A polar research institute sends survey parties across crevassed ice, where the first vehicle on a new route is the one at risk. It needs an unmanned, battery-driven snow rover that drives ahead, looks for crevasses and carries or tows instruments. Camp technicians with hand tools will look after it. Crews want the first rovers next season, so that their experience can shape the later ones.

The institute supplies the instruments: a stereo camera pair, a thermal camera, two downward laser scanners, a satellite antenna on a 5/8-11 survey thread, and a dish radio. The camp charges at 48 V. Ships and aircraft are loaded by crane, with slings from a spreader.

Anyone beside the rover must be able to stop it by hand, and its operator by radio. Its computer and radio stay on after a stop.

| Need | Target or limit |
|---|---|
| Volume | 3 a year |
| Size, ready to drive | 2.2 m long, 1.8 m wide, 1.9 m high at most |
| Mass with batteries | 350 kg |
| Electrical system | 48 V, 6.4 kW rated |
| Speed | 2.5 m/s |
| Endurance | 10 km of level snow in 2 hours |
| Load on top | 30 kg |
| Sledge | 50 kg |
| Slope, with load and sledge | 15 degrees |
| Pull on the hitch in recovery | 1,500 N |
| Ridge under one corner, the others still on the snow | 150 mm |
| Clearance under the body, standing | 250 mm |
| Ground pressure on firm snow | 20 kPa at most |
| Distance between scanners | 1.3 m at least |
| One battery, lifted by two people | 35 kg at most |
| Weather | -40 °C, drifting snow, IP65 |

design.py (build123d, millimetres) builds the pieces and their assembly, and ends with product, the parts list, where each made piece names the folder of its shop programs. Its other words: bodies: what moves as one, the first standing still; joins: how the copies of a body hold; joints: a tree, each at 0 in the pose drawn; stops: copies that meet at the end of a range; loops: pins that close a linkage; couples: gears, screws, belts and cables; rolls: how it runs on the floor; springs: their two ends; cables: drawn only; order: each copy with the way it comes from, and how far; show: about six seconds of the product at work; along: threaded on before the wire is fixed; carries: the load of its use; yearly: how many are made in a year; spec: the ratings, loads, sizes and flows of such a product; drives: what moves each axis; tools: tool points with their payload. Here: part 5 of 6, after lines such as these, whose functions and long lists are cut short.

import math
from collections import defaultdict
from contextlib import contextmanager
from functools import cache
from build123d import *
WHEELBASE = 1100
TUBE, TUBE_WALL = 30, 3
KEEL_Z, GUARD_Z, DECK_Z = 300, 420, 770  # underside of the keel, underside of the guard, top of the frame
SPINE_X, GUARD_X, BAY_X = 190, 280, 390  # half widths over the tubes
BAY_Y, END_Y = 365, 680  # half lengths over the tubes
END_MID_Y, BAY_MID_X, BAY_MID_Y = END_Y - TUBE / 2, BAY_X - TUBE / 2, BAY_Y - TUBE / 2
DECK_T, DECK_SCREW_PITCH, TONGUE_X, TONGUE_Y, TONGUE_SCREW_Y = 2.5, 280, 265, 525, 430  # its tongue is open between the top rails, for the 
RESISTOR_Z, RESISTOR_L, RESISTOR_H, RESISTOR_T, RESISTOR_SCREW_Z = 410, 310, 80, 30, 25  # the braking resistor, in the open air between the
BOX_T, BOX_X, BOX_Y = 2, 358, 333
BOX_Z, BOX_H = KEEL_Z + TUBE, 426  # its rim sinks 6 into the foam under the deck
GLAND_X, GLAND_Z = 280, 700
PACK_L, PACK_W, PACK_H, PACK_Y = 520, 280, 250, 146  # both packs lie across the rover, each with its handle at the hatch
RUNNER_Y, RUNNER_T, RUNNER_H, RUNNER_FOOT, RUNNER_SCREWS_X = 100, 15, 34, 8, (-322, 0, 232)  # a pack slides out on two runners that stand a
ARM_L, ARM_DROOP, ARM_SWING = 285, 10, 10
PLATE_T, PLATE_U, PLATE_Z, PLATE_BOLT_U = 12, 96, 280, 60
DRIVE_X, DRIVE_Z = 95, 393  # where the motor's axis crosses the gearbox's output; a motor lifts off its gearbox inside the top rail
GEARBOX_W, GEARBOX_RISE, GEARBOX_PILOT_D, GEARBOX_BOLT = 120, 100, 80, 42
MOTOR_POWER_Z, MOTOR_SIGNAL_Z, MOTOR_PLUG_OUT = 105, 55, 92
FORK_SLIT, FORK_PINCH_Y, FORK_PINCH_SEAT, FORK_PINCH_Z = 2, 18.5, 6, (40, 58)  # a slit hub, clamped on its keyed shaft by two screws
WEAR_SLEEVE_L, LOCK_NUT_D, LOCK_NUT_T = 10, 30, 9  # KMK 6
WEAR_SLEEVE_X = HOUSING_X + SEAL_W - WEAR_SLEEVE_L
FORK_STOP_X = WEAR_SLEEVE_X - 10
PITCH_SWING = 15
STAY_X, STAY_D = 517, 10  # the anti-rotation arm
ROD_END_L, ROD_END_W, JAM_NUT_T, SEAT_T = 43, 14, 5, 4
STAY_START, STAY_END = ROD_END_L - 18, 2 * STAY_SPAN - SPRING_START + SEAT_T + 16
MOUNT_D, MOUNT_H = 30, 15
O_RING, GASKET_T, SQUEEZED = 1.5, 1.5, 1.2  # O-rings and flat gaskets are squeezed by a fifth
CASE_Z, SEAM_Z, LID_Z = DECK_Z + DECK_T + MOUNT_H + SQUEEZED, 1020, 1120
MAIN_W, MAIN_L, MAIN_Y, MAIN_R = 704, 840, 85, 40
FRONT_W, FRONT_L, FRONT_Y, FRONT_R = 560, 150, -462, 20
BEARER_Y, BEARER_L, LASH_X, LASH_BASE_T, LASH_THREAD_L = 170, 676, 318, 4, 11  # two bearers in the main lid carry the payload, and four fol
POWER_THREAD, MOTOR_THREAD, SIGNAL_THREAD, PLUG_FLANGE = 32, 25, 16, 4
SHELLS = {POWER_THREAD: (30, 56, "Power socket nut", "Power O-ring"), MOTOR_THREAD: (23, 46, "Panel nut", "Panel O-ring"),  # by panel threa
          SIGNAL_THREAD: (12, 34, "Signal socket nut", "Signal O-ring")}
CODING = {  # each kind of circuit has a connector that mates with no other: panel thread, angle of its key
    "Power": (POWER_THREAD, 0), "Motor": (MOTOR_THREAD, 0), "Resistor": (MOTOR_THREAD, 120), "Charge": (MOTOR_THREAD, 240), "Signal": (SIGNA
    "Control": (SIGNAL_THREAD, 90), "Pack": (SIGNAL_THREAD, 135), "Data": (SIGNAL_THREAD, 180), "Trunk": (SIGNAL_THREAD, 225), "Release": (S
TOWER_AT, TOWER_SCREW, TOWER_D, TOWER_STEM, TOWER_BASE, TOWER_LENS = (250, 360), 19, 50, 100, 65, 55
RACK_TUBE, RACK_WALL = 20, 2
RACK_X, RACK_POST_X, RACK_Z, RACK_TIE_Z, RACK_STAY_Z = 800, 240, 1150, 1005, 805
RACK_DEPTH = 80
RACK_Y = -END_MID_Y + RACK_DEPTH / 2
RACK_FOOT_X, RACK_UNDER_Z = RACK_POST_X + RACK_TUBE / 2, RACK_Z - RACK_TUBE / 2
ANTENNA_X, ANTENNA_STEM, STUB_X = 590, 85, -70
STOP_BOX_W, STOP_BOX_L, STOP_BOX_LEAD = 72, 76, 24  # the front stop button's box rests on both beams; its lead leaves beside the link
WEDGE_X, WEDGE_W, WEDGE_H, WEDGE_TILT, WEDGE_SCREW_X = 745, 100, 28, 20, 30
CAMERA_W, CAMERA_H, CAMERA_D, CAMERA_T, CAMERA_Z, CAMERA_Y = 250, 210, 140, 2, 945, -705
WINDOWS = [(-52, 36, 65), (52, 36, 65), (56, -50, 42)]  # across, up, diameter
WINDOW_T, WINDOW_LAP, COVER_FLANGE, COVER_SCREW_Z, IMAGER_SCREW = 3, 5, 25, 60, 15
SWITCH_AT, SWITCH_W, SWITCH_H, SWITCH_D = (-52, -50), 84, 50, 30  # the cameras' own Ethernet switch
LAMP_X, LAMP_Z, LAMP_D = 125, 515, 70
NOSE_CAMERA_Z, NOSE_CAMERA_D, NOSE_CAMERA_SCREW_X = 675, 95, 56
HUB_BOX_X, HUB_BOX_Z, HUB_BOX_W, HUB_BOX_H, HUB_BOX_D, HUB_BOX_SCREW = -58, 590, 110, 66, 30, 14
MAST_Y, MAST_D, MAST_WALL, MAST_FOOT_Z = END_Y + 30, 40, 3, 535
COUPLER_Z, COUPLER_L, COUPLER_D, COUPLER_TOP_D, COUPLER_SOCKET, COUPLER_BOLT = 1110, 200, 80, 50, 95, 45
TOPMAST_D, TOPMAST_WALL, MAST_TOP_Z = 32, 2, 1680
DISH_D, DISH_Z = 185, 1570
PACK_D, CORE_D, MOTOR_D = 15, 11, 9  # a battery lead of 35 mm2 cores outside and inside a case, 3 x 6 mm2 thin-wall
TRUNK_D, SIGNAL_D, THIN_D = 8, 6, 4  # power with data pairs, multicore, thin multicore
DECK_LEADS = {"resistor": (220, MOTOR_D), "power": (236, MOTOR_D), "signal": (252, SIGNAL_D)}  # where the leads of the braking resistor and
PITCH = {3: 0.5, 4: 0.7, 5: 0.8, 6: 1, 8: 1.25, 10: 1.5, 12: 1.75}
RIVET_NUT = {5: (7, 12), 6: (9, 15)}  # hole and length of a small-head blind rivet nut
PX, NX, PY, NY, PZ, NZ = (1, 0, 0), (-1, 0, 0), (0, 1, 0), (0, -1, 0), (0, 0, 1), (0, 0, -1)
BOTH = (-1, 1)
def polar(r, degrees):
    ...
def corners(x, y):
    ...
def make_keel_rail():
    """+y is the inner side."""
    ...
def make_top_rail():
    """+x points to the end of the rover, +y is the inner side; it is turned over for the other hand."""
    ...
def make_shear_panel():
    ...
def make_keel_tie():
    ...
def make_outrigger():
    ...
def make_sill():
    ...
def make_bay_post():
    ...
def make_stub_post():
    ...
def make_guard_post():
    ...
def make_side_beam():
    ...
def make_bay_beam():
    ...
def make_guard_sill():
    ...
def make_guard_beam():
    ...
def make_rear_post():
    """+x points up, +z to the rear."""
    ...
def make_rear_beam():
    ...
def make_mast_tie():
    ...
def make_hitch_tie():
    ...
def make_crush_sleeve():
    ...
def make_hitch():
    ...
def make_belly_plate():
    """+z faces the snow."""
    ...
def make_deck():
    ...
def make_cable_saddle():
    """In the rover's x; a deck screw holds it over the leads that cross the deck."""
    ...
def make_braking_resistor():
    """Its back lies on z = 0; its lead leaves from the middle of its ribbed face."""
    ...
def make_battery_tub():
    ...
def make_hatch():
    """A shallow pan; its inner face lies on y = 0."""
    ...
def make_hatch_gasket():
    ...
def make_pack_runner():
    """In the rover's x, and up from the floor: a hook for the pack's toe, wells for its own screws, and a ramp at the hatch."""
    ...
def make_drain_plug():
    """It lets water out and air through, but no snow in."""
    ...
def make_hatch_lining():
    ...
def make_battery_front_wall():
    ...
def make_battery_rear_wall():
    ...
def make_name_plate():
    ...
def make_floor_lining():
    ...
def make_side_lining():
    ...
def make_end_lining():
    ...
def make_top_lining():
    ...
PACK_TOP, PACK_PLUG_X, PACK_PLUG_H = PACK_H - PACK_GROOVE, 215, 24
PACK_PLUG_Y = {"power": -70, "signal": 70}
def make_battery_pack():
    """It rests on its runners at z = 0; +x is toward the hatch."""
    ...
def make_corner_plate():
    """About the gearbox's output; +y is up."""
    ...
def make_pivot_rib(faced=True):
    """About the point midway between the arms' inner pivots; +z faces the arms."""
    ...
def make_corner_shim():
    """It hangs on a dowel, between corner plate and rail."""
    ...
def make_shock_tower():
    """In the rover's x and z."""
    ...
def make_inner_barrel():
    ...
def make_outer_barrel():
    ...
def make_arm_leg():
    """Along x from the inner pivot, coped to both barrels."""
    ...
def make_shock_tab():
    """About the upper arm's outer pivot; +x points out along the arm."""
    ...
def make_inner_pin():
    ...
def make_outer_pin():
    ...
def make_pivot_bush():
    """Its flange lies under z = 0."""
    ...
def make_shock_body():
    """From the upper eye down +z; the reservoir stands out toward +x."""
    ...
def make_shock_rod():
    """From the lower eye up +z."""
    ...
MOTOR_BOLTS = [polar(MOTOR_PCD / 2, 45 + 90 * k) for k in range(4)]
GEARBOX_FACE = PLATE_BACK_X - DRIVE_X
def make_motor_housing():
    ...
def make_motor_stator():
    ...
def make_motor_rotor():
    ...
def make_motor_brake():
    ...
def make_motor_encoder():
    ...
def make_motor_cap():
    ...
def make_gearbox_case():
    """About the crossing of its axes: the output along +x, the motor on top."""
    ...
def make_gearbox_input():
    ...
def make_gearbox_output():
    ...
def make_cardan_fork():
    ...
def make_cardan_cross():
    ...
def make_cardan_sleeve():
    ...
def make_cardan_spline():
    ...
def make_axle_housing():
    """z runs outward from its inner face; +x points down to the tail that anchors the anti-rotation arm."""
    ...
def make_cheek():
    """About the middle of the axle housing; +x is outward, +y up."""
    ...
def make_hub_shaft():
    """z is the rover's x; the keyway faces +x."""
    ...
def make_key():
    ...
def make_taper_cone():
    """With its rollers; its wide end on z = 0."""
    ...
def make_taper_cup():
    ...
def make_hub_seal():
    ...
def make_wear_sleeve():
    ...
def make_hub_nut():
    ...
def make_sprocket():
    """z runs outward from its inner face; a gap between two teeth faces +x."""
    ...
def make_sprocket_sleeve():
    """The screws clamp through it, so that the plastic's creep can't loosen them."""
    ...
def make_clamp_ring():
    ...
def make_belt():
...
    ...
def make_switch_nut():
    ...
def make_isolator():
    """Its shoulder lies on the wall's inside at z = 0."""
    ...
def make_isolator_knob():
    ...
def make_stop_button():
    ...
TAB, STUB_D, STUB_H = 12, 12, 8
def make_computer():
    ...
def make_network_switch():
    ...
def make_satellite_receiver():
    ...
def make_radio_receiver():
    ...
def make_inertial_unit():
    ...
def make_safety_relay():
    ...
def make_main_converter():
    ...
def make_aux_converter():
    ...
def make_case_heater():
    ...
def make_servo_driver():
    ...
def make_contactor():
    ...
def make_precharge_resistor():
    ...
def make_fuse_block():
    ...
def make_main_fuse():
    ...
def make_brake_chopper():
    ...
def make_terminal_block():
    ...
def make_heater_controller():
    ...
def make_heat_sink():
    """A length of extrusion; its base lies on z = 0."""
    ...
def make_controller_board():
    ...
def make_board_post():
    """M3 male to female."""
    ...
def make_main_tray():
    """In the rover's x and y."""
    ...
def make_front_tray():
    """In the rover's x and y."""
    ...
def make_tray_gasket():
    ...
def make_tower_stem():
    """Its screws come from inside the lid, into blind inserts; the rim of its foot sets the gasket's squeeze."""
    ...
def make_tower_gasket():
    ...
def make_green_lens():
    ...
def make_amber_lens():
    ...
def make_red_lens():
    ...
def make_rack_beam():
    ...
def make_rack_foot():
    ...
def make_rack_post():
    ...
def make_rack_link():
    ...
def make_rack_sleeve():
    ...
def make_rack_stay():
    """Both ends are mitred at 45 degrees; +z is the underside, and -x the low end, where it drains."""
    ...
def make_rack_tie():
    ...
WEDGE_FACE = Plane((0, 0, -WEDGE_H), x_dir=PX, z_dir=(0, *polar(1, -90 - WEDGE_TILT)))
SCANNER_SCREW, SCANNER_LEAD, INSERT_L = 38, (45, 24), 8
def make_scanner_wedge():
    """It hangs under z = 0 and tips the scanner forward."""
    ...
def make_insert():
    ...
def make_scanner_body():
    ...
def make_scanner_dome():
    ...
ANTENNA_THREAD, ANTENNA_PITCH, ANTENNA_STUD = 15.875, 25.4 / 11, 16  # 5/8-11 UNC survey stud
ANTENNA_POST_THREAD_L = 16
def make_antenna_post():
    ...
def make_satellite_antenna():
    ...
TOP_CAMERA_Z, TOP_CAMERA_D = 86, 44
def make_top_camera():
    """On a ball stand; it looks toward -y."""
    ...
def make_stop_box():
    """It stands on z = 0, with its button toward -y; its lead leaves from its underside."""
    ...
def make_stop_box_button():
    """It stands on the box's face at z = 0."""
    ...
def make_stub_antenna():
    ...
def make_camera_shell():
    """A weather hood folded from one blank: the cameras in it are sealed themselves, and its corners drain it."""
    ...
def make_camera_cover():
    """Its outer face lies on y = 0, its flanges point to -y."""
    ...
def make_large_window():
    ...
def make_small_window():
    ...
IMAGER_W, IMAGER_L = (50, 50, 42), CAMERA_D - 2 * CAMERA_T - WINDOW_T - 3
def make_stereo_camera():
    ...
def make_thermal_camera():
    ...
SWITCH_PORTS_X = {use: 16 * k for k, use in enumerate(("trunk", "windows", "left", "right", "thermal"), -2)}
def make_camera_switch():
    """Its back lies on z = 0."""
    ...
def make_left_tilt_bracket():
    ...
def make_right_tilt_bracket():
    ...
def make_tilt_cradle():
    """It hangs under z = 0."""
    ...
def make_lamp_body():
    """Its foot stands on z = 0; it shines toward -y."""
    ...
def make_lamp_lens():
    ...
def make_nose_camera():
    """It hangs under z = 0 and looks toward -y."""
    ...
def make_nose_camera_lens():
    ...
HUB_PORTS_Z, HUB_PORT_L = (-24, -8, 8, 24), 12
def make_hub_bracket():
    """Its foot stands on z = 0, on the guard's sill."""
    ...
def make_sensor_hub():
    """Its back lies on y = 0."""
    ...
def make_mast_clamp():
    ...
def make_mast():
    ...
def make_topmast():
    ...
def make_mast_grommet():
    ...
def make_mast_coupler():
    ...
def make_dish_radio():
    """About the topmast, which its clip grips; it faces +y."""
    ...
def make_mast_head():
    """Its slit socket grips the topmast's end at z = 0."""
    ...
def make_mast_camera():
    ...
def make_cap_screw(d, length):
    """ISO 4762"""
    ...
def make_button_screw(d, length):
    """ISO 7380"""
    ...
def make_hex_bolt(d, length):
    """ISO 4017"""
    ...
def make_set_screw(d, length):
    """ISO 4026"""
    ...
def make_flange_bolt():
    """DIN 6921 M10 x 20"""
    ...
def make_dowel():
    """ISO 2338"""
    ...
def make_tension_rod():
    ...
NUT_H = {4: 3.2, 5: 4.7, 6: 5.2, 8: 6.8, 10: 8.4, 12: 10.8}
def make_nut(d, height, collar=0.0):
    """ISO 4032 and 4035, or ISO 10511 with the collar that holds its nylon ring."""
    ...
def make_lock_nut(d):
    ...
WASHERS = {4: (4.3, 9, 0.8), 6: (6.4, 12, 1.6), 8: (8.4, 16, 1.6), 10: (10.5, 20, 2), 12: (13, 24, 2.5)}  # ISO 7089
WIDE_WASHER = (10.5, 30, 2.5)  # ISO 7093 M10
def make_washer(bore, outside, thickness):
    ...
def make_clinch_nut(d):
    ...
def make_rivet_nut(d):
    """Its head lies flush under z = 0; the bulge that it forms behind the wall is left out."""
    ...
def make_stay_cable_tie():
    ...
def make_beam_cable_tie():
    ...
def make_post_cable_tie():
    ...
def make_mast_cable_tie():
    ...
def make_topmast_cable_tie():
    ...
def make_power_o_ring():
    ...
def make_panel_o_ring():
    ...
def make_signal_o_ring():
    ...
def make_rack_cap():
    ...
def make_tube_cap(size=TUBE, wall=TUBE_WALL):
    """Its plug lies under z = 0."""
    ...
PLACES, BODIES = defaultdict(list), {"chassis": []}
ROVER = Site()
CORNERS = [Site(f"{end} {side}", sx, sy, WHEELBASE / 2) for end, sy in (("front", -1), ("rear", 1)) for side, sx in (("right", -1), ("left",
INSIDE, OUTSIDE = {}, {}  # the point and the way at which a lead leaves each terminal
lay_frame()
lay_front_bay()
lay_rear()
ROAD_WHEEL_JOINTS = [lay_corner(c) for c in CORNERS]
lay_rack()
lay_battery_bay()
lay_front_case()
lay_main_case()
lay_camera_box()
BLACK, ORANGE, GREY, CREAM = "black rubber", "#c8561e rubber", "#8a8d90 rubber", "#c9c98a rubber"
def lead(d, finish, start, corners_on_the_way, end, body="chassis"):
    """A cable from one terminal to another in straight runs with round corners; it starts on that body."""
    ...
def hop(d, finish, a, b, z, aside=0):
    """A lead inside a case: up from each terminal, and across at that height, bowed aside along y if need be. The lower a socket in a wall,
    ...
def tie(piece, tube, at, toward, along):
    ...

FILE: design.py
def wire_side(side, s):
    """One side's two motors, and the pack that feeds that side of the front case: the front pack the right side."""
    on_side = lambda *points: [(s * x, y, z) for x, y, z in points]
    pack_top, motor_y, face = BOX_Z + BOX_T + RUNNER_H + PACK_TOP + PACK_PLUG_H, WHEELBASE / 2 - MOTOR_PLUG_OUT, DRIVE_Z + GEARBOX_RISE
    for use, d, finish in (("power", PACK_D, ORANGE), ("signal", SIGNAL_D, BLACK)):
        y = s * PACK_Y + PACK_PLUG_Y[use]
        turn = y if s < 0 else {"power": -100, "signal": 260}[use]
        lead(d, finish, ((PACK_PLUG_X, y, pack_top), PZ), [(PACK_PLUG_X, y, GLAND_Z), (s * GLAND_X, turn, GLAND_Z)], INSIDE[f"{side} bay {use}"])
    at, lane = OUTSIDE[side + " pack"][0], FRONT_W / 2 + 112
    lead(PACK_D, ORANGE, OUTSIDE[side + " pack"], on_side((lane, at.Y, at.Z), (lane, at.Y, GLAND_Z), (GLAND_X, at.Y, GLAND_Z)), OUTSIDE[side + " bay power"])
    for use, finish, z, out, clear_y in (("power", ORANGE, face + MOTOR_POWER_Z, 16, BAY_Y + 42), ("signal", BLACK, face + MOTOR_SIGNAL_Z, 28, BAY_Y + 24)):
        front, d = OUTSIDE[f"{side} front {use}"], DECK_LEADS[use][1]
        lead(d, finish, front, on_side((lane + out, front[0].Y, front[0].Z), (lane + out, front[0].Y, z), (GLAND_X, -clear_y, z), (DRIVE_X, -clear_y, z)), ((s * DRIVE_X, -motor_y, z), PY))
        rear = OUTSIDE[f"{side} rear {use}"]
        lead(d, finish, rear, on_side(*over_the_deck(use, rear[0], clear_y, z), (DRIVE_X, clear_y, z)), ((s * DRIVE_X, motor_y, z), NY))
    at = OUTSIDE[f"main {side} pack"][0]
    lead(SIGNAL_D, BLACK, OUTSIDE[f"main {side} pack"], on_side((MAIN_LANE_X, at.Y, at.Z), (BOX_X, at.Y, GLAND_Z), (GLAND_X, at.Y, GLAND_Z)), OUTSIDE[side + " bay signal"])
    link, port = OUTSIDE[side + " link"], OUTSIDE["main supply" if s < 0 else "main control"]
    lead(TRUNK_D, BLACK, link, on_side((MAIN_LANE_X, link[0].Y, link[0].Z), (MAIN_LANE_X, -BAY_Y, port[0].Z), (MAIN_LANE_X, port[0].Y, port[0].Z)), port)


def over_the_deck(use, plug, to_y, to_z):
    """From a plug on the front case's side, under the main case, and down behind the battery bay."""
    (x, d), k = DECK_LEADS[use], list(DECK_LEADS).index(use)
    lane, y, z = FRONT_W / 2 + 84 + 13 * k, -BAY_Y - 36 + 11 * k, DECK_Z + DECK_T + d / 2
    return [(lane, plug.Y, plug.Z), (lane, y, z), (x, y, z), (x, to_y, z), (x, to_y, to_z)]


def wire_sensors():
    y, lane, back, under = -END_MID_Y, SPINE_X + PLATE_T + 13, -END_MID_Y + 12, RACK_UNDER_Z - 12
    hub = lambda s, k: (Vector(HUB_BOX_X + s * (HUB_BOX_W / 2 + HUB_PORT_L), y, HUB_BOX_Z + HUB_PORTS_Z[k]), (s, 0, 0))
    down_to_hub = lambda s, k, from_y: [(s * lane, from_y, DECK_Z - 50), (s * (lane + 30 - 10 * k), y, DECK_Z - 110), (s * (lane + 30 - 10 * k), y, hub(s, k)[0].Z)]
    for s in BOTH:
        port = hub(s, 0)
        lead(THIN_D, BLACK, ((s * LAMP_X, back, LAMP_Z), PY), [(s * LAMP_X, back + 18, LAMP_Z), (port[0].X + s * 40, back + 18, port[0].Z - 20), (port[0].X + s * 40, y, port[0].Z)], port)
        at = Vector(s * (WEDGE_X - SCANNER_LEAD[0]), RACK_Y, RACK_UNDER_Z) + WEDGE_FACE.origin + WEDGE_FACE.z_dir * SCANNER_LEAD[1]
        on_stay, by_stay = lambda run, out=0: (s * (RACK_FOOT_X + run), RACK_Y - RACK_DEPTH / 2 + out, RACK_STAY_Z + run), (RACK_TUBE + SIGNAL_D) / 2
        lead(SIGNAL_D, BLACK, (at, (-s, 0, 0)), [at - Vector(s * 25, 0, 0), on_stay(290, by_stay), on_stay(50, by_stay), (s * lane, RACK_Y - 20, RACK_STAY_Z + 12),
                                                *down_to_hub(s, 2 if s < 0 else 1, RACK_Y - 17)], hub(s, 2 if s < 0 else 1))
        for run in (100, 250):
            tie("Stay cable tie", f"Rack stay-{(s + 3) // 2}", on_stay(run), PY, (s, 0, 1))
    rear, lying = RACK_Y + RACK_DEPTH / 2, (RACK_TUBE + THIN_D) / 2
    at, behind = Vector(0, RACK_Y + TOP_CAMERA_D / 2, RACK_Z + RACK_TUBE / 2 + TOP_CAMERA_Z), RACK_Y + 22
    lead(THIN_D, BLACK, (at, PY), [at + Vector(0, 18, 0), (-25, behind, RACK_Z + 30), (-25, behind, under), (-190, behind, under), (lying - RACK_POST_X, rear, under - 48), (lying - RACK_POST_X, rear, RACK_STAY_Z + 35),
                                   (-lane, behind, RACK_STAY_Z), *down_to_hub(-1, 3, behind)], hub(-1, 3))
    tie("Beam cable tie", "Rack post-3", (-RACK_POST_X, rear, RACK_TIE_Z + 45), PX, PZ)
    tie("Post cable tie", "Rack post-3", (-RACK_POST_X, rear, RACK_STAY_Z + 90), PX, NZ)
    lead(THIN_D, BLACK, ((0, back, NOSE_CAMERA_Z), PY), [(0, back + 18, NOSE_CAMERA_Z), (45, back + 18, hub(1, 3)[0].Z + 20), (45, y, hub(1, 3)[0].Z)], hub(1, 3))
    at = OUTSIDE["camera"][0]
    lead(SIGNAL_D, CREAM, OUTSIDE["camera"], [(at.X, at.Y, DECK_Z - 50), (at.X + 60, y, DECK_Z - 100), (at.X + 30, y, hub(1, 2)[0].Z)], hub(1, 2), "camera")
    by_case = FRONT_W / 2 + 30
    port, high = OUTSIDE["main trunk"], SEAM_Z - 65
    by_post = rear - (RACK_TUBE + TRUNK_D) / 2
    lead(TRUNK_D, BLACK, port, [(-MAIN_LANE_X, port[0].Y, port[0].Z), (-MAIN_LANE_X, -BAY_Y, high), (-by_case, -BAY_Y - 30, high), (-by_case, by_post, high), (-RACK_POST_X, by_post, high),
                                (-RACK_POST_X, by_post, RACK_STAY_Z + 50), (-lane, RACK_Y, RACK_STAY_Z + 5), *down_to_hub(-1, 1, RACK_Y)], hub(-1, 1))
    on_beam = lambda *xs: [(x, rear - lying, RACK_Z) for x in xs]
    stub, antenna = Vector(STUB_X - 9, RACK_Y, RACK_Z + RACK_TUBE / 2 + 5), Vector(ANTENNA_X - 30, RACK_Y, RACK_Z + RACK_TUBE / 2 + ANTENNA_STEM - 8)
    for name, s, start, way in (("main radio", -1, (stub, NX), [stub - Vector(16, 0, 0), *on_beam(-130, -185), (-lane, RACK_Y, under), (-by_case, RACK_Y, under)]),
                                ("main satellite", 1, (antenna, NZ), [(antenna.X, RACK_Y, RACK_Z), *on_beam(520, 350), (by_case, RACK_Y, RACK_Z)])):
        port = OUTSIDE[name]
        lead(THIN_D, BLACK, start, [*way, (s * by_case, RACK_Y, high + 20), (s * by_case, -BAY_Y - 20, high + 20), (s * MAIN_LANE_X, -BAY_Y + 10, high + 20), (s * MAIN_LANE_X, port[0].Y, port[0].Z)], port)
    port, stop_x, level = OUTSIDE["main stop"], RACK_POST_X + STOP_BOX_LEAD, high + 32  # under the rack's tie, over the satellite antenna's lead
    lead(THIN_D, BLACK, ((stop_x, RACK_Y, RACK_Z + RACK_TUBE / 2), NZ), [(stop_x, RACK_Y, level), (by_case, RACK_Y + 65, level), (by_case, -BAY_Y - 10, level), (MAIN_LANE_X, -BAY_Y + 20, level),
                                                                        (MAIN_LANE_X, port[0].Y, port[0].Z)], port)
    for x in (-160, 380, 490):
        tie("Beam cable tie", "Rack beam-2", (x, rear, RACK_Z), NY, PX)


def wire_camera_box():
    """Each camera, the heated windows and the socket have their own port on the switch."""
    back, level = CAMERA_Y + CAMERA_D, CAMERA_Z + SWITCH_AT[1]
    port = {use: (Vector(SWITCH_AT[0] + x, back - CAMERA_T - SWITCH_D - STUB_H, level), NY) for use, x in SWITCH_PORTS_X.items()}
    before = lambda use, y: (port[use][0].X, y, level)
    for (x, z, d), width, use, y, between in zip(WINDOWS, IMAGER_W, ("right", "left", "thermal"), (back - 68, back - 82, back - 56), (level + 40, level + 44, level + 32)):
        at = Vector(x + width / 2, back - 25, CAMERA_Z + z)
        way = [(at.X + 20, at.Y, at.Z), (at.X + 20, y, between), *([(0, y, between)] if x > 0 else []), before(use, y)]
        lead(THIN_D, BLACK, (at, PX), way, port[use], ["camera"])
        if z > 0:
            at = Vector(x, CAMERA_Y + CAMERA_T + WINDOW_T, CAMERA_Z + z - d / 2 - 2)
            lead(2, BLACK, (at, PY), [at + Vector(0, 14, 0), before("windows", back - 94)], port["windows"], ["camera"])
    at, y = INSIDE["camera"][0], back - 106
    lead(THIN_D, BLACK, port["trunk"], [before("trunk", y), (0, y, level), (28, y, level + 28), (at.X, y, level + 28), (at.X, at.Y, level)], INSIDE["camera"], ["camera"])


def wire_rear():
    gap, behind = END_Y - 57, BAY_Y + 65
    lead(MOTOR_D, ORANGE, OUTSIDE["resistor"], [*over_the_deck("resistor", OUTSIDE["resistor"][0], behind, RESISTOR_Z), (0, behind, RESISTOR_Z)], ((0, END_Y - TUBE - RESISTOR_T, RESISTOR_Z), NY))
    at, low = OUTSIDE["main head"][0], MAST_FOOT_Z - 35
    lead(SIGNAL_D, BLACK, OUTSIDE["main head"], [(at.X, gap + 5, at.Z), (at.X, gap + 5, low), (0, MAST_Y, low)], ((0, MAST_Y, MAST_TOP_Z), NZ))  # up inside the mast
    at, (x, z, size) = OUTSIDE["main dish"][0], SERVICE_LOOP
    coil = [Vector(x + polar(size / 2, 180 + 45 * k)[0], MAST_Y + 2 * k - 16, z + polar(size / 2, 180 + 45 * k)[1]) for k in range(9)]
    by_topmast, by_mast = (TOPMAST_D + THIN_D) / 2, (MAST_D + THIN_D) / 2
    lead(THIN_D, CREAM, ((0, MAST_Y + 29, DISH_Z - 28), NZ), [(0, MAST_Y + 29, DISH_Z - 70), (by_topmast, MAST_Y + 16, DISH_Z - 105), (by_topmast, MAST_Y, DISH_Z - 135), (by_topmast, MAST_Y, z + 120), *coil,
                                                             (x - size / 2, MAST_Y, COUPLER_Z - 30), (by_mast, MAST_Y, COUPLER_Z - 80), (by_mast, MAST_Y, COUPLER_Z - 150), (at.X, gap, at.Z)], OUTSIDE["main dish"])
    tie("Topmast cable tie", "Topmast-1", (0, MAST_Y, DISH_Z - 165), PX, PZ)
    tie("Mast cable tie", "Mast-1", (0, MAST_Y, COUPLER_Z - 115), PX, PZ)


MAIN_LANE_X, SERVICE_LOOP = MAIN_W / 2 + 70, (72, 1255, 60)
HOPS = [  # diameter, colour, from, to, height, bow
    (CORE_D, ORANGE, "right pack", "right fuse in", 930, -10), (CORE_D, ORANGE, "left pack", "left fuse in", 910, -40), (CORE_D, ORANGE, "right fuse out", "isolator right", 1000, 20),
    (CORE_D, ORANGE, "left fuse out", "isolator left", 1030), (CORE_D, ORANGE, "isolator out", "fuse block live", 1020), (CORE_D, ORANGE, "fuse block live", "contactor in", 920),
    (CORE_D, ORANGE, "contactor out", "fuse block in", 910), (MOTOR_D, ORANGE, "charge", "fuse block charge", 990), (MOTOR_D, ORANGE, "fuse block 1", "front right driver supply", 970),
    (MOTOR_D, ORANGE, "fuse block 2", "rear right driver supply", 960), (MOTOR_D, ORANGE, "fuse block 3", "rear left driver supply", 940),
    (MOTOR_D, ORANGE, "fuse block 4", "front left driver supply", 990), (MOTOR_D, ORANGE, "fuse block chopper", "brake chopper supply", 950, -20),
    (MOTOR_D, ORANGE, "brake chopper resistor", "resistor", 900), (MOTOR_D, ORANGE, "front right driver motor", "right front power", 960),
    (MOTOR_D, ORANGE, "rear right driver motor", "right rear power", 950, 30), (MOTOR_D, ORANGE, "rear left driver motor", "left rear power", 950, 30),
    (MOTOR_D, ORANGE, "front left driver motor", "left front power", 980, -30), (SIGNAL_D, BLACK, "front right driver encoder", "right front signal", 970, -20),
    (SIGNAL_D, BLACK, "rear right driver encoder", "right rear signal", 1000), (SIGNAL_D, BLACK, "rear left driver encoder", "left rear signal", 970),
    (SIGNAL_D, BLACK, "front left driver encoder", "left front signal", 990), (SIGNAL_D, BLACK, "fuse block aux", "right link", 870), (THIN_D, GREY, "left link", "front left driver bus", 1020),
    (THIN_D, GREY, "front left driver bus", "rear left driver bus", 920, -20), (THIN_D, GREY, "rear left driver bus", "rear right driver bus", 960),
    (THIN_D, GREY, "rear right driver bus", "front right driver bus", 920, -20), (THIN_D, GREY, "left link", "terminal block link", 900), (THIN_D, BLACK, "terminal block 1", "right front signal", 960),
    (THIN_D, BLACK, "terminal block 2", "right rear signal", 980), (THIN_D, BLACK, "terminal block 3", "left rear signal", 870, -40), (THIN_D, BLACK, "terminal block 4", "left front signal", 880, 40),
    (THIN_D, BLACK, "release", "terminal block release", 990), (THIN_D, GREY, "terminal block torque", "front left driver torque", 920),
    (THIN_D, GREY, "front left driver torque", "rear left driver torque", 920, -20), (THIN_D, GREY, "rear left driver torque", "rear right driver torque", 920, -20),
    (THIN_D, GREY, "rear right driver torque", "front right driver torque", 1000), (THIN_D, GREY, "terminal block stop", "precharge resistor stop", 930),
    (THIN_D, GREY, "precharge resistor coil", "contactor coil", 880), (THIN_D, GREY, "contactor precharge", "precharge resistor leads", 880),
    (THIN_D, BLACK, "main converter mats", "heater controller supply", 880), (THIN_D, BLACK, "heater controller right", "main right pack", 890),
    (THIN_D, BLACK, "heater controller left", "main left pack", 875), (THIN_D, GREY, "safety relay buttons", "right button", 910), (THIN_D, GREY, "right button", "left button", 870),
    (THIN_D, GREY, "left button", "hatch button", 870), (THIN_D, GREY, "hatch button", "main stop", 946), (THIN_D, GREY, "main stop", "side button", 1002),
    (THIN_D, GREY, "side button", "safety relay buttons", 920), (SIGNAL_D, BLACK, "main supply", "main converter in", 925),
    (SIGNAL_D, BLACK, "main converter aux", "aux converter in", 900), (SIGNAL_D, BLACK, "main converter computer", "computer supply", 910),
    (SIGNAL_D, BLACK, "main converter board", "board supply", 885), (SIGNAL_D, BLACK, "main converter trunk", "main trunk", 935), (THIN_D, BLACK, "main converter switch", "network switch supply", 875),
    (THIN_D, BLACK, "main converter relay", "safety relay supply", 915), (THIN_D, BLACK, "aux converter satellite", "satellite receiver supply", 890),
    (THIN_D, BLACK, "aux converter radio", "radio receiver supply", 890), (THIN_D, BLACK, "board heater", "case heater supply", 875), (THIN_D, BLACK, "board lamps", "main trunk", 910),
    (THIN_D, BLACK, "board brakes", "main control", 930), (THIN_D, BLACK, "main satellite", "satellite receiver antenna", 910), (THIN_D, BLACK, "main radio", "radio receiver antenna", 945),
    (THIN_D, GREY, "computer network", "network switch computer", 905), (THIN_D, GREY, "network switch trunk", "main trunk", 925), (THIN_D, GREY, "network switch head", "main head", 895),
    (THIN_D, GREY, "network switch dish", "main dish", 885), (THIN_D, GREY, "computer host", "board host", 905), (THIN_D, GREY, "computer inertial", "inertial unit data", 905),
    (THIN_D, GREY, "computer radio", "radio receiver data", 905), (THIN_D, GREY, "computer satellite", "satellite receiver data", 905), (THIN_D, GREY, "board bus", "main control", 900),
    (THIN_D, GREY, "board sense", "main right pack", 875), (THIN_D, GREY, "board sense", "main left pack", 880), (THIN_D, GREY, "radio receiver stop", "safety relay radio", 910),
    (THIN_D, GREY, "safety relay board", "board stop", 910), (THIN_D, GREY, "safety relay out", "main control", 915),
]
for side, s in (("right", -1), ("left", 1)):
    wire_side(side, s)
wire_sensors()
wire_camera_box()
wire_rear()
for row in HOPS:
    hop(*row)
by_hinge = MAIN_W / 2 - 40  # the tower's lead hangs in a bight at the hinges, so that the lid can open
lead(THIN_D, BLACK, INSIDE["board tower"], [(*tuple(INSIDE["board tower"][0])[:2], SEAM_Z - 15), (by_hinge - 60, TOWER_AT[1] - 60, SEAM_Z - 15), (by_hinge, TOWER_AT[1] - 20, SEAM_Z - 110), (by_hinge, TOWER_AT[1], SEAM_Z + 40),
                                            (*TOWER_AT, SEAM_Z + 60)], ((*TOWER_AT, LID_Z + 20), NZ))


def copies(name, piece):
    return [place * piece for place in PLACES[name]]


if __name__ == "__main__":
    assembly = Compound(children=[
        *copies("Keel rail", make_keel_rail()),  # Keel rail
        *copies("Keel tie", make_keel_tie()),  # Keel tie
        *copies("Hitch tie", make_hitch_tie()),  # Hitch tie
        *copies("Shear panel", make_shear_panel()),  # Shear panel
        *copies("Outrigger", make_outrigger()),  # Outrigger
        *copies("Sill", make_sill()),  # Sill
        *copies("Bay post", make_bay_post()),  # Bay post
        *copies("Side beam", make_side_beam()),  # Side beam
        *copies("Bay beam", make_bay_beam()),  # Bay beam
        *copies("Stub post", make_stub_post()),  # Stub post
        *copies("Guard sill", make_guard_sill()),  # Guard sill
        *copies("Guard post", make_guard_post()),  # Guard post
        *copies("Rear post", make_rear_post()),  # Rear post
        *copies("Mast tie", make_mast_tie()),  # Mast tie
        *copies("Guard beam", make_guard_beam()),  # Guard beam
        *copies("Rear beam", make_rear_beam()),  # Rear beam
        *copies("Top rail", make_top_rail()),  # Top rail
        *copies("Hitch", make_hitch()),  # Hitch
        *copies("Crush sleeve", make_crush_sleeve()),  # Crush sleeve
        *copies("Hub bracket", make_hub_bracket()),  # Hub bracket
        *copies("Rack foot", make_rack_foot()),  # Rack foot
        *copies("Rack post", make_rack_post()),  # Rack post
        *copies("Rack beam", make_rack_beam()),  # Rack beam
        *copies("Rack tie", make_rack_tie()),  # Rack tie
        *copies("Rack stay", make_rack_stay()),  # Rack stay
        *copies("Rack link", make_rack_link()),  # Rack link
        *copies("Scanner wedge", make_scanner_wedge()),  # Scanner wedge
        *copies("Antenna post", make_antenna_post()),  # Antenna post
        *copies("Rack sleeve", make_rack_sleeve()),  # Rack sleeve
        *copies("Right tilt bracket", make_right_tilt_bracket()),  # Right tilt bracket
        *copies("Left tilt bracket", make_left_tilt_bracket()),  # Left tilt bracket
        *copies("Mast", make_mast()),  # Mast
        *copies("Mast coupler", make_mast_coupler()),  # Mast coupler
        *copies("Topmast", make_topmast()),  # Topmast
        *copies("Mast clamp", make_mast_clamp()),  # Mast clamp
        *copies("Corner plate", make_corner_plate()),  # Corner plate
        *copies("Shock tower", make_shock_tower()),  # Shock tower
        *copies("Pivot rib", make_pivot_rib()),  # Pivot rib
        *copies("Corner shim", make_corner_shim()),  # Corner shim
        *copies("Axle housing", make_axle_housing()),  # Axle housing
        *copies("Hub shaft", make_hub_shaft()),  # Hub shaft
        *copies("Wear sleeve", make_wear_sleeve()),  # Wear sleeve
        *copies("Cheek", make_cheek()),  # Cheek
        *copies("Sprocket", make_sprocket()),  # Sprocket
        *copies("Sprocket sleeve", make_sprocket_sleeve()),  # Sprocket sleeve
        *copies("Clamp ring", make_clamp_ring()),  # Clamp ring
        *copies("Outer barrel", make_outer_barrel()),  # Outer barrel
        *copies("Arm leg", make_arm_leg()),  # Arm leg
        *copies("Inner barrel", make_inner_barrel()),  # Inner barrel
        *copies("Inner pin", make_inner_pin()),  # Inner pin
        *copies("Outer pin", make_outer_pin()),  # Outer pin
        *copies("Shock tab", make_shock_tab()),  # Shock tab
        *copies("Main plate", make_main_plate()),  # Main plate
        *copies("Pivot housing", make_pivot_housing()),  # Pivot housing
        *copies("Strut", make_strut()),  # Strut
        *copies("Swivel strut", make_swivel_strut()),  # Swivel strut
        *copies("Axle", make_axle()),  # Axle
        *copies("Tension anchor", make_tension_anchor()),  # Tension anchor
        *copies("Idler web", make_idler_web()),  # Idler web
        *copies("Heel web", make_heel_web()),  # Heel web
        *copies("Toe web", make_toe_web()),  # Toe web
        *copies("Short leg web", make_short_leg_web()),  # Short leg web
        *copies("Long leg web", make_long_leg_web()),  # Long leg web
        *copies("Keel plate", make_keel_plate()),  # Keel plate
        *copies("A plate", make_a_plate()),  # A plate
        *copies("Pivot spacer", make_pivot_spacer()),  # Pivot spacer
        *copies("Outer spacer", make_outer_spacer()),  # Outer spacer
        *copies("Belt guide", make_belt_guide()),  # Belt guide
        *copies("Tension block", make_tension_block()),  # Tension block
        *copies("Sliding axle", make_sliding_axle()),  # Sliding axle
        *copies("Slide collar", make_slide_collar()),  # Slide collar
        *copies("End washer", make_end_washer()),  # End washer
        *copies("Stay rod", make_stay_rod()),  # Stay rod
        *copies("Spring seat", make_spring_seat()),  # Spring seat
        *copies("Stay spring", make_stay_spring()),  # Stay spring
        *copies("Swivel", make_swivel()),  # Swivel
        *copies("Swivel bush", make_swivel_bush()),  # Swivel bush
        *copies("Stay spacer", make_stay_spacer()),  # Stay spacer
        *copies("Battery tub", make_battery_tub()),  # Battery tub
        *copies("Battery front wall", make_battery_front_wall()),  # Battery front wall
        *copies("Battery rear wall", make_battery_rear_wall()),  # Battery rear wall
        *copies("Name plate", make_name_plate()),  # Name plate
        *copies("Floor lining", make_floor_lining()),  # Floor lining
        *copies("Side lining", make_side_lining()),  # Side lining
        *copies("End lining", make_end_lining()),  # End lining
        *copies("Hatch", make_hatch()),  # Hatch
        *copies("Hatch lining", make_hatch_lining()),  # Hatch lining
        *copies("Hatch gasket", make_hatch_gasket()),  # Hatch gasket
        *copies("Pack runner", make_pack_runner()),  # Pack runner
        *copies("Deck", make_deck()),  # Deck
        *copies("Top lining", make_top_lining()),  # Top lining
        *copies("Cable saddle", make_cable_saddle()),  # Cable saddle
        *copies("Belly plate", make_belly_plate()),  # Belly plate
        *copies("Front tray", make_front_tray()),  # Front tray
        *copies("Tray gasket", make_tray_gasket()),  # Tray gasket
        *copies("Tray spacer", make_tray_spacer()),  # Tray spacer
        *copies("Main tray", make_main_tray()),  # Main tray
        *copies("Lid bearer", make_lid_bearer()),  # Lid bearer
        *copies("Controller board", make_controller_board()),  # Controller board
        *copies("Camera cover", make_camera_cover()),  # Camera cover
        *copies("Tilt cradle", make_tilt_cradle()),  # Tilt cradle
        *copies("Camera shell", make_camera_shell()),  # Camera shell
        *copies("Tube cap", make_tube_cap()),  # Tube cap
        *copies("Sensor hub", make_sensor_hub()),  # Sensor hub
        *copies("Nose camera", make_nose_camera()),  # Nose camera
        *copies("Nose camera lens", make_nose_camera_lens()),  # Nose camera lens
        *copies("Lamp body", make_lamp_body()),  # Lamp body
        *copies("Lamp lens", make_lamp_lens()),  # Lamp lens
        *copies("Rack cap", make_rack_cap()),  # Rack cap
        *copies("Scanner body", make_scanner_body()),  # Scanner body
        *copies("Scanner dome", make_scanner_dome()),  # Scanner dome
        *copies("Top camera", make_top_camera()),  # Top camera
        *copies("Stub antenna", make_stub_antenna()),  # Stub antenna
        *copies("Satellite antenna", make_satellite_antenna()),  # Satellite antenna
        *copies("Stop button", make_stop_button()),  # Stop button
        *copies("Stop box", make_stop_box()),  # Stop box
        *copies("Stop box button", make_stop_box_button()),  # Stop box button
        *copies("Braking resistor", make_braking_resistor()),  # Braking resistor
        *copies("Switch nut", make_switch_nut()),  # Switch nut
        *copies("Mast grommet", make_mast_grommet()),  # Mast grommet
        *copies("Dish radio", make_dish_radio()),  # Dish radio
        *copies("Mast head", make_mast_head()),  # Mast head
        *copies("Mast camera", make_mast_camera()),  # Mast camera
        *copies("Gearbox case", make_gearbox_case()),  # Gearbox case
        *copies("Gearbox input", make_gearbox_input()),  # Gearbox input
        *copies("Gearbox output", make_gearbox_output()),  # Gearbox output
        *copies("Motor housing", make_motor_housing()),  # Motor housing
        *copies("Motor stator", make_motor_stator()),  # Motor stator
        *copies("Motor rotor", make_motor_rotor()),  # Motor rotor
        *copies("Motor brake", make_motor_brake()),  # Motor brake
        *copies("Motor encoder", make_motor_encoder()),  # Motor encoder
        *copies("Motor cap", make_motor_cap()),  # Motor cap
        *copies("Cardan fork", make_cardan_fork()),  # Cardan fork
        *copies("Cardan cross", make_cardan_cross()),  # Cardan cross
        *copies("Cardan sleeve", make_cardan_sleeve()),  # Cardan sleeve
        *copies("Cardan spline", make_cardan_spline()),  # Cardan spline
        *copies("Cup circlip", make_cup_circlip()),  # Cup circlip
        *copies("Taper cup", make_taper_cup()),  # Taper cup
        *copies("Taper cone", make_taper_cone()),  # Taper cone
        *copies("Hub seal", make_hub_seal()),  # Hub seal
        *copies("Hub nut", make_hub_nut()),  # Hub nut
        *copies("Key", make_key()),  # Key
        *copies("Pivot bush", make_pivot_bush()),  # Pivot bush
        *copies("Shock body", make_shock_body()),  # Shock body
        *copies("Shock rod", make_shock_rod()),  # Shock rod
        *copies("Strut cap", make_strut_cap()),  # Strut cap
        *copies("Pivot outer ring", make_pivot_outer_ring()),  # Pivot outer ring
        *copies("Pivot inner ring", make_pivot_inner_ring()),  # Pivot inner ring
        *copies("Pivot circlip", make_pivot_circlip()),  # Pivot circlip
        *copies("Tension rod", make_tension_rod()),  # Tension rod
        *copies("Idler", make_idler()),  # Idler
        *copies("Idler race", make_idler_race()),  # Idler race
        *copies("Road wheel", make_road_wheel()),  # Road wheel
        *copies("Road wheel race", make_road_wheel_race()),  # Road wheel race
        *copies("Hub cap", make_hub_cap()),  # Hub cap
        *copies("Wheel cap", make_wheel_cap()),  # Wheel cap
        *copies("Belt", make_belt()),  # Belt
        *copies("Rod end", make_rod_end()),  # Rod end
        *copies("Rod end ball", make_rod_end_ball()),  # Rod end ball
        *copies("Power O-ring", make_power_o_ring()),  # Power O-ring
        *copies("Power socket", make_socket("Power")),  # Power socket
        *copies("Power socket nut", make_power_socket_nut()),  # Power socket nut
        *copies("Power plug", make_plug("Power")),  # Power plug
        *copies("Signal O-ring", make_signal_o_ring()),  # Signal O-ring
        *copies("Signal socket", make_socket("Signal")),  # Signal socket
        *copies("Signal socket nut", make_signal_socket_nut()),  # Signal socket nut
        *copies("Signal plug", make_plug("Signal")),  # Signal plug
        *copies("Panel nut", make_panel_nut()),  # Panel nut
        *copies("Panel O-ring", make_panel_o_ring()),  # Panel O-ring
        *copies("Motor socket", make_socket("Motor")),  # Motor socket
        *copies("Motor plug", make_plug("Motor")),  # Motor plug
        *copies("Resistor socket", make_socket("Resistor")),  # Resistor socket
        *copies("Resistor plug", make_plug("Resistor")),  # Resistor plug
        *copies("Supply socket", make_socket("Supply")),  # Supply socket
        *copies("Supply plug", make_plug("Supply")),  # Supply plug
        *copies("Control socket", make_socket("Control")),  # Control socket
        *copies("Control plug", make_plug("Control")),  # Control plug
        *copies("Pack socket", make_socket("Pack")),  # Pack socket
        *copies("Pack plug", make_plug("Pack")),  # Pack plug
        *copies("Data socket", make_socket("Data")),  # Data socket
        *copies("Data plug", make_plug("Data")),  # Data plug
        *copies("Trunk socket", make_socket("Trunk")),  # Trunk socket
        *copies("Trunk plug", make_plug("Trunk")),  # Trunk plug
        *copies("Stop socket", make_socket("Stop")),  # Stop socket
        *copies("Stop plug", make_plug("Stop")),  # Stop plug
        *copies("Antenna socket", make_socket("Antenna")),  # Antenna socket
        *copies("Antenna plug", make_plug("Antenna")),  # Antenna plug
        *copies("Charge socket", make_socket("Charge")),  # Charge socket
        *copies("Release socket", make_socket("Release")),  # Release socket
        *copies("Battery pack", make_battery_pack()),  # Battery pack
        *copies("Drain plug", make_drain_plug()),  # Drain plug
        *copies("Servo driver", make_servo_driver()),  # Servo driver
        *copies("Contactor", make_contactor()),  # Contactor
        *copies("Precharge resistor", make_precharge_resistor()),  # Precharge resistor
        *copies("Fuse block", make_fuse_block()),  # Fuse block
        *copies("Main fuse", make_main_fuse()),  # Main fuse
        *copies("Brake chopper", make_brake_chopper()),  # Brake chopper

        *copies("Terminal block", make_terminal_block()),  # Terminal block
        *copies("Heat sink", make_heat_sink()),  # Heat sink
        *copies("Case mount", make_case_mount()),  # Case mount
        *copies("Mount gasket", make_mount_gasket()),  # Mount gasket
        *copies("Front case", make_front_case()),  # Front case
        *copies("Isolator", make_isolator()),  # Isolator
        *copies("Isolator knob", make_isolator_knob()),  # Isolator knob
        *copies("Front lid", make_front_lid()),  # Front lid
        *copies("Front seal", make_front_seal()),  # Front seal
        *copies("Latch", make_latch()),  # Latch
        *copies("Case pin", make_case_pin()),  # Case pin
        *copies("Lashing ring", make_lashing_ring()),  # Lashing ring
        *copies("Charge cap", make_charge_cap()),  # Charge cap
        *copies("Release cap", make_release_cap()),  # Release cap
        *copies("Computer", make_computer()),  # Computer
        *copies("Network switch", make_network_switch()),  # Network switch
        *copies("Satellite receiver", make_satellite_receiver()),  # Satellite receiver
        *copies("Radio receiver", make_radio_receiver()),  # Radio receiver
        *copies("Inertial unit", make_inertial_unit()),  # Inertial unit
        *copies("Safety relay", make_safety_relay()),  # Safety relay
        *copies("Main converter", make_main_converter()),  # Main converter
        *copies("Aux converter", make_aux_converter()),  # Aux converter
        *copies("Case heater", make_case_heater()),  # Case heater
        *copies("Heater controller", make_heater_controller()),  # Heater controller
        *copies("Board post", make_board_post()),  # Board post
        *copies("Main case", make_main_case()),  # Main case
        *copies("Main lid", make_main_lid()),  # Main lid
        *copies("Main seal", make_main_seal()),  # Main seal
        *copies("Tower gasket", make_tower_gasket()),  # Tower gasket
        *copies("Green lens", make_green_lens()),  # Green lens
        *copies("Amber lens", make_amber_lens()),  # Amber lens
        *copies("Red lens", make_red_lens()),  # Red lens
        *copies("Tower stem", make_tower_stem()),  # Tower stem
        *copies("Stereo camera", make_stereo_camera()),  # Stereo camera
        *copies("Thermal camera", make_thermal_camera()),  # Thermal camera
        *copies("Camera switch", make_camera_switch()),  # Camera switch
        *copies("Large window", make_large_window()),  # Large window
        *copies("Small window", make_small_window()),  # Small window
        *copies("Stay cable tie", make_stay_cable_tie()),  # Stay cable tie
        *copies("Beam cable tie", make_beam_cable_tie()),  # Beam cable tie
        *copies("Post cable tie", make_post_cable_tie()),  # Post cable tie
        *copies("Topmast cable tie", make_topmast_cable_tie()),  # Topmast cable tie
        *copies("Mast cable tie", make_mast_cable_tie()),  # Mast cable tie
        *copies("Button screw M4x8", make_button_screw(4, 8)),  # Button screw M4x8
        *copies("Button screw M5x16", make_button_screw(5, 16)),  # Button screw M5x16
        *copies("Button screw M5x8", make_button_screw(5, 8)),  # Button screw M5x8
        *copies("Button screw M6x20", make_button_screw(6, 20)),  # Button screw M6x20
        *copies("Cap screw M10x35", make_cap_screw(10, 35)),  # Cap screw M10x35
        *copies("Cap screw M10x45", make_cap_screw(10, 45)),  # Cap screw M10x45
        *copies("Cap screw M12x30", make_cap_screw(12, 30)),  # Cap screw M12x30
        *copies("Cap screw M3x6", make_cap_screw(3, 6)),  # Cap screw M3x6
        *copies("Cap screw M4x10", make_cap_screw(4, 10)),  # Cap screw M4x10
        *copies("Cap screw M4x14", make_cap_screw(4, 14)),  # Cap screw M4x14
        *copies("Cap screw M4x16", make_cap_screw(4, 16)),  # Cap screw M4x16
        *copies("Cap screw M4x25", make_cap_screw(4, 25)),  # Cap screw M4x25
        *copies("Cap screw M4x8", make_cap_screw(4, 8)),  # Cap screw M4x8
        *copies("Cap screw M6x12", make_cap_screw(6, 12)),  # Cap screw M6x12
        *copies("Cap screw M6x20", make_cap_screw(6, 20)),  # Cap screw M6x20
        *copies("Cap screw M6x25", make_cap_screw(6, 25)),  # Cap screw M6x25
        *copies("Cap screw M6x30", make_cap_screw(6, 30)),  # Cap screw M6x30
        *copies("Cap screw M6x35", make_cap_screw(6, 35)),  # Cap screw M6x35
        *copies("Cap screw M6x45", make_cap_screw(6, 45)),  # Cap screw M6x45
        *copies("Cap screw M8x20", make_cap_screw(8, 20)),  # Cap screw M8x20
        *copies("Cap screw M8x25", make_cap_screw(8, 25)),  # Cap screw M8x25
        *copies("Cap screw M8x45", make_cap_screw(8, 45)),  # Cap screw M8x45
        *copies("Cap screw M8x50", make_cap_screw(8, 50)),  # Cap screw M8x50
        *copies("Clinch nut M5", make_clinch_nut(5)),  # Clinch nut M5
        *copies("Clinch nut M6", make_clinch_nut(6)),  # Clinch nut M6
        *copies("Dowel 10x20", make_dowel()),  # Dowel 10x20
        *copies("Flange bolt M10x20", make_flange_bolt()),  # Flange bolt M10x20
        *copies("Hex bolt M10x130", make_hex_bolt(10, 130)),  # Hex bolt M10x130
        *copies("Hex bolt M10x200", make_hex_bolt(10, 200)),  # Hex bolt M10x200
        *copies("Insert M4x8", make_insert()),  # Insert M4x8
        *copies("Lock nut M10", make_lock_nut(10)),  # Lock nut M10
        *copies("Lock nut M4", make_lock_nut(4)),  # Lock nut M4
        *copies("Lock nut M8", make_lock_nut(8)),  # Lock nut M8
        *copies("Nut M12", make_nut(12, NUT_H[12])),  # Nut M12
        *copies("Rivet nut M5", make_rivet_nut(5)),  # Rivet nut M5
        *copies("Rivet nut M6", make_rivet_nut(6)),  # Rivet nut M6
        *copies("Set screw M6x16", make_set_screw(6, 16)),  # Set screw M6x16
        *copies("Thin nut M10", make_nut(10, 5)),  # Thin nut M10
        *copies("Thin nut M12", make_nut(12, 6)),  # Thin nut M12
        *copies("Washer M10", make_washer(*WASHERS[10])),  # Washer M10
        *copies("Washer M4", make_washer(*WASHERS[4])),  # Washer M4
        *copies("Washer M6", make_washer(*WASHERS[6])),  # Washer M6
        *copies("Washer M8", make_washer(*WASHERS[8])),  # Washer M8
        *copies("Wide washer M10", make_washer(*WIDE_WASHER)),  # Wide washer M10
    ])


# ================================================================ the product
ALUMINIUM, SHEET, STEEL, STAINLESS = "aluminium 6061-T6", "aluminium 5052-H32", "structural steel S355", "stainless steel 303"


def made(material, finish, *names, **more):
    return {name: {"folder": name.lower().replace(" ", "_"), "material": material, "finish": finish, **more} for name in names}


def unit(sold_as, material, **parts):
    """A bought unit: each of its parts with its finish, its grams and any threads."""
    return {name.replace("_", " "): {"bought": sold_as, "material": material, "finish": finish, "grams": grams, **({"threads": threads} if threads else {})} for name, (finish, grams, *threads) in parts.items()}


def thread(d, start, way, length, male=False, pitch=None):
    return {"male": male, "d": d, "pitch": pitch or PITCH[d], "from": list(start), "to": list(Vector(start) + Vector(way) * length)}


def connector(kind, sold_as, finish, grams, mate="plug", material="PA6"):
    d = CODING[kind][0]
    nose = SHELLS[d][0]
    return {**unit(sold_as + ", panel socket", material, **{kind + "_socket": (finish, grams, thread(d, (0, 0, 0), NZ, SOCKET_TAIL, True, 1.5), thread(nose, (0, 0, PLUG_FLANGE), PZ, SOCKET_NOSE, True, 1))}),
            **unit(f"{sold_as}, {mate}", material, **{f"{kind}_{mate}": (finish, grams if mate == "plug" else 15, thread(nose, (0, 0, 1), PZ, SOCKET_NOSE - 1, pitch=1))})}


def drive_on(degrees, seconds, lifted=(0, 0, 0, 0), tilt=0):
    """All four sprockets turn on to that angle, while a ridge lifts and pitches each track unit by that part of its travel."""
    move = {"camera tilt": tilt}
    for c, part in zip(CORNERS, lifted):
        move |= {c.body("drive"): degrees, c.body("suspension"): part * ARM_SWING, c.body("pitch"): -c.end * part * 0.75 * PITCH_SWING}
    return {"move": move, "seconds": seconds, "steady": True}


STANDARDS = {"Cap screw": "ISO4762", "Button screw": "ISO7380", "Hex bolt": "ISO4017", "Set screw": "ISO4026", "Lock nut": "ISO10511", "Nut": "ISO4032", "Thin nut": "ISO4035", "Washer": "ISO7089", "Clinch nut": "CLINCH",
             "Insert": "INSERT", "Dowel": "ISO2338"}

PIECES = {
    **made(ALUMINIUM, "aluminium", "Keel rail", "Top rail", "Keel tie", "Hitch tie", "Mast tie", "Outrigger", "Sill", "Bay post", "Side beam", "Bay beam", "Stub post", "Guard sill", "Guard post", "Guard beam",
           "Rear post", "Rear beam", "Crush sleeve", "Rack sleeve", "Rack foot", "Rack post", "Rack beam", "Rack tie", "Rack stay", "Rack link", "Mast", "Topmast", "Mast clamp", "Tray spacer", "Outer spacer", "Lid bearer"),
    **made(ALUMINIUM, "aluminium", "Antenna post", threads=[thread(ANTENNA_THREAD, (0, 0, ANTENNA_STEM + 4), PZ, ANTENNA_STUD - 4, True, ANTENNA_PITCH), thread(6, (0, 0, 0), PZ, ANTENNA_POST_THREAD_L)]),
    **made(SHEET, "aluminium", "Main tray", "Front tray"),
    **made(SHEET, "#505359 paint", "Battery tub", "Battery front wall", "Battery rear wall", "Hatch"),
    **made(SHEET, "black paint", "Deck", "Left tilt bracket", "Right tilt bracket", "Tilt cradle", "Hub bracket"),
    **made(SHEET, "#b4c0dc paint", "Name plate"),
    **made(SHEET, "#ddd58c paint", "Camera shell", "Camera cover"),
    **made("foam", "#cfd6dc foam", "Floor lining", "Side lining", "End lining", "Top lining", "Hatch lining"),
    **made("foam", "black rubber", "Hatch gasket"),  # closed-cell silicone sponge
    **made("silicone", "black rubber", "Tray gasket"),
    **made("phenolic laminate", "#6b4a2b plastic", "Pack runner"),
    **made("PA12", "black plastic", "Scanner wedge", "Cable saddle"),
    **made("acetal (POM)", "#d4d6d4 plastic", "Mast coupler"),
    **made("FR4", "green", "Controller board"),
    **made(ALUMINIUM, "black paint", "Corner plate", "Pivot rib", "Shock tower"),
    **made(ALUMINIUM, "aluminium", "Shear panel"),
    **made(ALUMINIUM, "black anodised aluminium", "Axle housing", "Tension block"),
    **made(STEEL, "black paint", "Inner barrel", "Outer barrel", "Arm leg", "Shock tab", "Cheek", "Clamp ring", "Hitch"),
    **made(STEEL, "#7d7d78 paint", "Main plate", "Keel plate", "A plate", "Strut", "Swivel strut", "Pivot housing", "Axle", "Tension anchor",
           "Idler web", "Heel web", "Toe web", "Short leg web", "Long leg web"),
    **made(STEEL, "zinc steel", "Sliding axle", threads=[thread(10, (0, 0, s * AXLE_END), (0, 0, -s), AXLE_THREAD_L) for s in BOTH]),
    **made(SHEET, "aluminium", "Corner shim"),
    **made(STAINLESS, "stainless steel", "Stay rod", threads=[thread(STAY_D, (0, 0, z), way, STAY_THREAD_L, True) for z, way in ((STAY_START, PZ), (STAY_END, NZ))]),
    **made(STEEL, "zinc steel", "Pivot spacer", "Sprocket sleeve", "End washer", "Slide collar"),
    **made(STAINLESS, "stainless steel", "Inner pin", "Outer pin", "Wear sleeve", "Swivel", "Stay spacer"),
    **made("alloy steel 42CrMo4", "blackened steel", "Hub shaft", threads=[thread(LOCK_NUT_D, (0, 0, FORK_STOP_X), PZ, WEAR_SLEEVE_X + 1 - FORK_STOP_X, True, 1.5)]),
    **made("HDPE", "black plastic", "Sprocket", "Belt guide", "Belly plate"),
    **made("acetal (POM)", "black plastic", "Spring seat", "Swivel bush"),
    **made("spring steel", "black paint", "Stay spring"),
    **unit("brushless servo motor 48 V 1.5 kW 3000 rpm 4.8 Nm, 130 frame, IP65, with 24 V spring brake 5 Nm and absolute encoder", "steel", Motor_housing=("#4a4c50 paint", 1900), Motor_stator=("copper", 2700),
           Motor_rotor=("steel", 1700), Motor_brake=("blackened steel", 900), Motor_encoder=("black plastic", 80), Motor_cap=("#4a4c50 paint", 320)),
    **unit("right-angle planetary gearbox 20:1, 120 frame, 200 Nm, low-temperature grease", "steel",
           Gearbox_case=("#5c5e62 paint", 4200, *(thread(8, (GEARBOX_FACE, y, z), NX, 18) for y, z in corners(GEARBOX_BOLT, GEARBOX_BOLT)), *(thread(8, (x, y, GEARBOX_RISE), NZ, 18) for x, y in MOTOR_BOLTS)),
           Gearbox_input=("steel", 350), Gearbox_output=("steel", 2600)),
    **unit("telescopic Cardan shaft 50 mm, 400 Nm, clamp hubs with keyed 25 mm bores", "steel", Cardan_fork=("blackened steel", 560, *(thread(6, (FORK_SLIT / 2, FORK_PINCH_Y, z), PX, 15) for z in FORK_PINCH_Z)),
           Cardan_cross=("steel", 120), Cardan_sleeve=("blackened steel", 725), Cardan_spline=("blackened steel", 580)),
    **unit("shock absorber 300 x 72 mm, gas spring and oil damper with piggyback reservoir", "aluminium", Shock_body=("#55565a paint", 700), Shock_rod=("blackened steel", 400)),
    **unit("tapered roller bearing 30207, 35 x 72 x 18.25", "steel", Taper_cone=("steel", 210), Taper_cup=("steel", 120)),
    **unit("ball bearing 6206-2RS, 30 x 62 x 16", "steel", Pivot_inner_ring=("steel", 65), Pivot_outer_ring=("steel", 135)),
    **unit("double-lip shaft seal 45 x 72 x 8, DIN 3760, cold-rated", "rubber NBR", Hub_seal=("black rubber", 25)),
    **unit("slotted nut KMK 6, M30 x 1.5, 45 x 9, with its locking insert", "steel", Hub_nut=("steel", 45, thread(LOCK_NUT_D, (0, 0, 0), PZ, LOCK_NUT_T, pitch=1.5))),
    **unit("parallel key DIN 6885 A 8 x 7 x 40, C45", "steel", Key=("steel", 16)),
    **unit("circlip DIN 472 62 x 2", "spring steel", Pivot_circlip=("blackened steel", 12)),
    **unit("circlip DIN 472 72 x 2.5", "spring steel", Cup_circlip=("blackened steel", 19)),
    **unit("push-in hub cap 62 mm", "LDPE", Hub_cap=("#55565a plastic", 20)),
    **unit("push-in cap 34 mm for a track wheel", "LDPE", Wheel_cap=("#2c2c30 plastic", 5)),
    **unit("ribbed tube cap 28 round", "LDPE", Strut_cap=("#55565a plastic", 3)),
    **unit("flanged bush 16 x 20 x 20, flange 24 x 2, oil-filled bronze", "sintered bronze", Pivot_bush=("bronze", 20)),
    **unit("rubber snow track belt 280 wide, 32 pitches of 62.5, with fabric plies and cross rods", "rubber NR", Belt=("black rubber", 9800)),
    **unit("track idler wheel 202 x 50, rubber on nylon, with sealed bearing 17 mm", "PA6", Idler=("black plastic", 900), Idler_race=("steel", 70)),
    **unit("track road wheel 120 x 50, rubber on nylon, with sealed bearing 17 mm", "PA6", Road_wheel=("black plastic", 430), Road_wheel_race=("steel", 70)),
    **unit("rod end M10 female, ISO 12240-4 K", "stainless steel", Rod_end=("stainless steel", 60, thread(STAY_D, (0, 0, ROD_END_L), NZ, 22)), Rod_end_ball=("steel", 18)),
    **unit("flange bolt DIN 6921 M10x20, 10.9, zinc flake", "steel", Flange_bolt_M10x20=("blackened steel", 28, thread(10, (0, 0, 0), NZ, 20, True))),
    **unit("wide washer ISO 7093 M10", "stainless steel", Wide_washer_M10=("stainless steel", 12)),
    **unit("small-head blind rivet nut M5, knurled", "stainless steel", Rivet_nut_M5=("stainless steel", 1.6, thread(5, (0, 0, -5), NZ, RIVET_NUT[5][1] - 5))),
    **unit("small-head blind rivet nut M6, knurled", "stainless steel", Rivet_nut_M6=("stainless steel", 3.8, thread(6, (0, 0, -6), NZ, RIVET_NUT[6][1] - 6))),
    **unit("rubber grommet for a 34 mm bore and a 6 mm cable", "silicone", Mast_grommet=("black rubber", 12)),
    **{f"{where} cable tie": {"bought": f"cable tie 4.8 x {length}, cold-rated", "material": "PA6", "finish": "black plastic", "grams": 1}
       for where, length in (("Beam", 120), ("Stay", 140), ("Post", 160), ("Topmast", 180), ("Mast", 200))},
    **unit("ribbed tube cap 20 x 20", "LDPE", Rack_cap=("#9a9ca0 plastic", 2)),
    **unit("ribbed tube cap 30 x 30", "LDPE", Tube_cap=("#77787a plastic", 4)),
    **unit("lithium-ion battery pack 48 V 4.3 kWh 200 A, IP67 case, with protection board, contactor and precharge for parallel use, fuse, thermistors and heating mat 75 W", "aluminium", Battery_pack=("#2b2d31 paint", 28000)),
    **unit("rugged case 740 x 876 x 335, IP67", "PP", Main_case=("#18181b plastic", 6500)),
    **unit("lid of the rugged case 740 x 876", "PP", Main_lid=("#18181b plastic", 4500)),
    **unit("silicone sponge cord seal for the rugged case 740 x 876", "foam", Main_seal=("black rubber", 45)),
    **unit("rugged case 596 x 186 x 335, IP67", "PP", Front_case=("#18181b plastic", 1900)),
    **unit("lid of the rugged case 596 x 186", "PP", Front_lid=("#18181b plastic", 1100)),
    **unit("silicone sponge cord seal for the rugged case 596 x 186", "foam", Front_seal=("black rubber", 20)),
    **unit("pinned snap latch 44 mm of the rugged cases", "PA6", Latch=("#2c2c30 plastic", 22)),
    **unit("hinge and latch pin 4 x 64 of the rugged cases", "stainless steel", Case_pin=("stainless steel", 6)),
    **unit("folding lashing ring M6, 2 kN", "stainless steel", Lashing_ring=("blackened steel", 65, thread(6, (0, 0, SQUEEZED), PZ, LASH_THREAD_L - SQUEEZED))),
    **unit("extruded heat sink 142 x 75 x 80, 0.45 K/W at 1 m/s", "aluminium", Heat_sink=("black anodised aluminium", 630)),
    **unit("rubber buffer 30 x 15, M6 male to female", "rubber NR", Case_mount=("black rubber", 24, thread(6, (0, 0, 0), NZ, 10, True), thread(6, (0, 0, MOUNT_H), NZ, 10))),
    **unit("sealing washer 6.6 x 30 x 1.5", "silicone", Mount_gasket=("black rubber", 1)),
    **unit("gasket for the signal tower's foot, 47 x 47 x 1.5", "silicone", Tower_gasket=("black rubber", 4)),
    **connector("Power", "two-pole battery connector M32 with interlock pin, 60 V 200 A, IP67", "#c8561e plastic", 110),
    **connector("Motor", "motor connector M23, three phases and earth, 60 V 45 A, 90 A for 10 s, IP67", "#c8561e plastic", 70),
    **connector("Resistor", "two-pole connector M23 with two pilot pins, 60 V 50 A, IP67", "black plastic", 70),
    **connector("Charge", "two-pole charging connector M23, 60 V 45 A, IP67", "#c8561e plastic", 70, "cap"),
    **connector("Signal", "M12 feedback connector, 12 pins, 30 V 1.5 A, IP67", "black plastic", 20),
    **connector("Supply", "M12 power connector, L-coded, 63 V 16 A, IP67", "black plastic", 20),
    **connector("Control", "M12 control connector, 12 pins, own key, 30 V 2 A, IP67", "black plastic", 20),
    **connector("Pack", "M12 connector, M-coded, 6 pins, 63 V 8 A, IP67", "black plastic", 20),
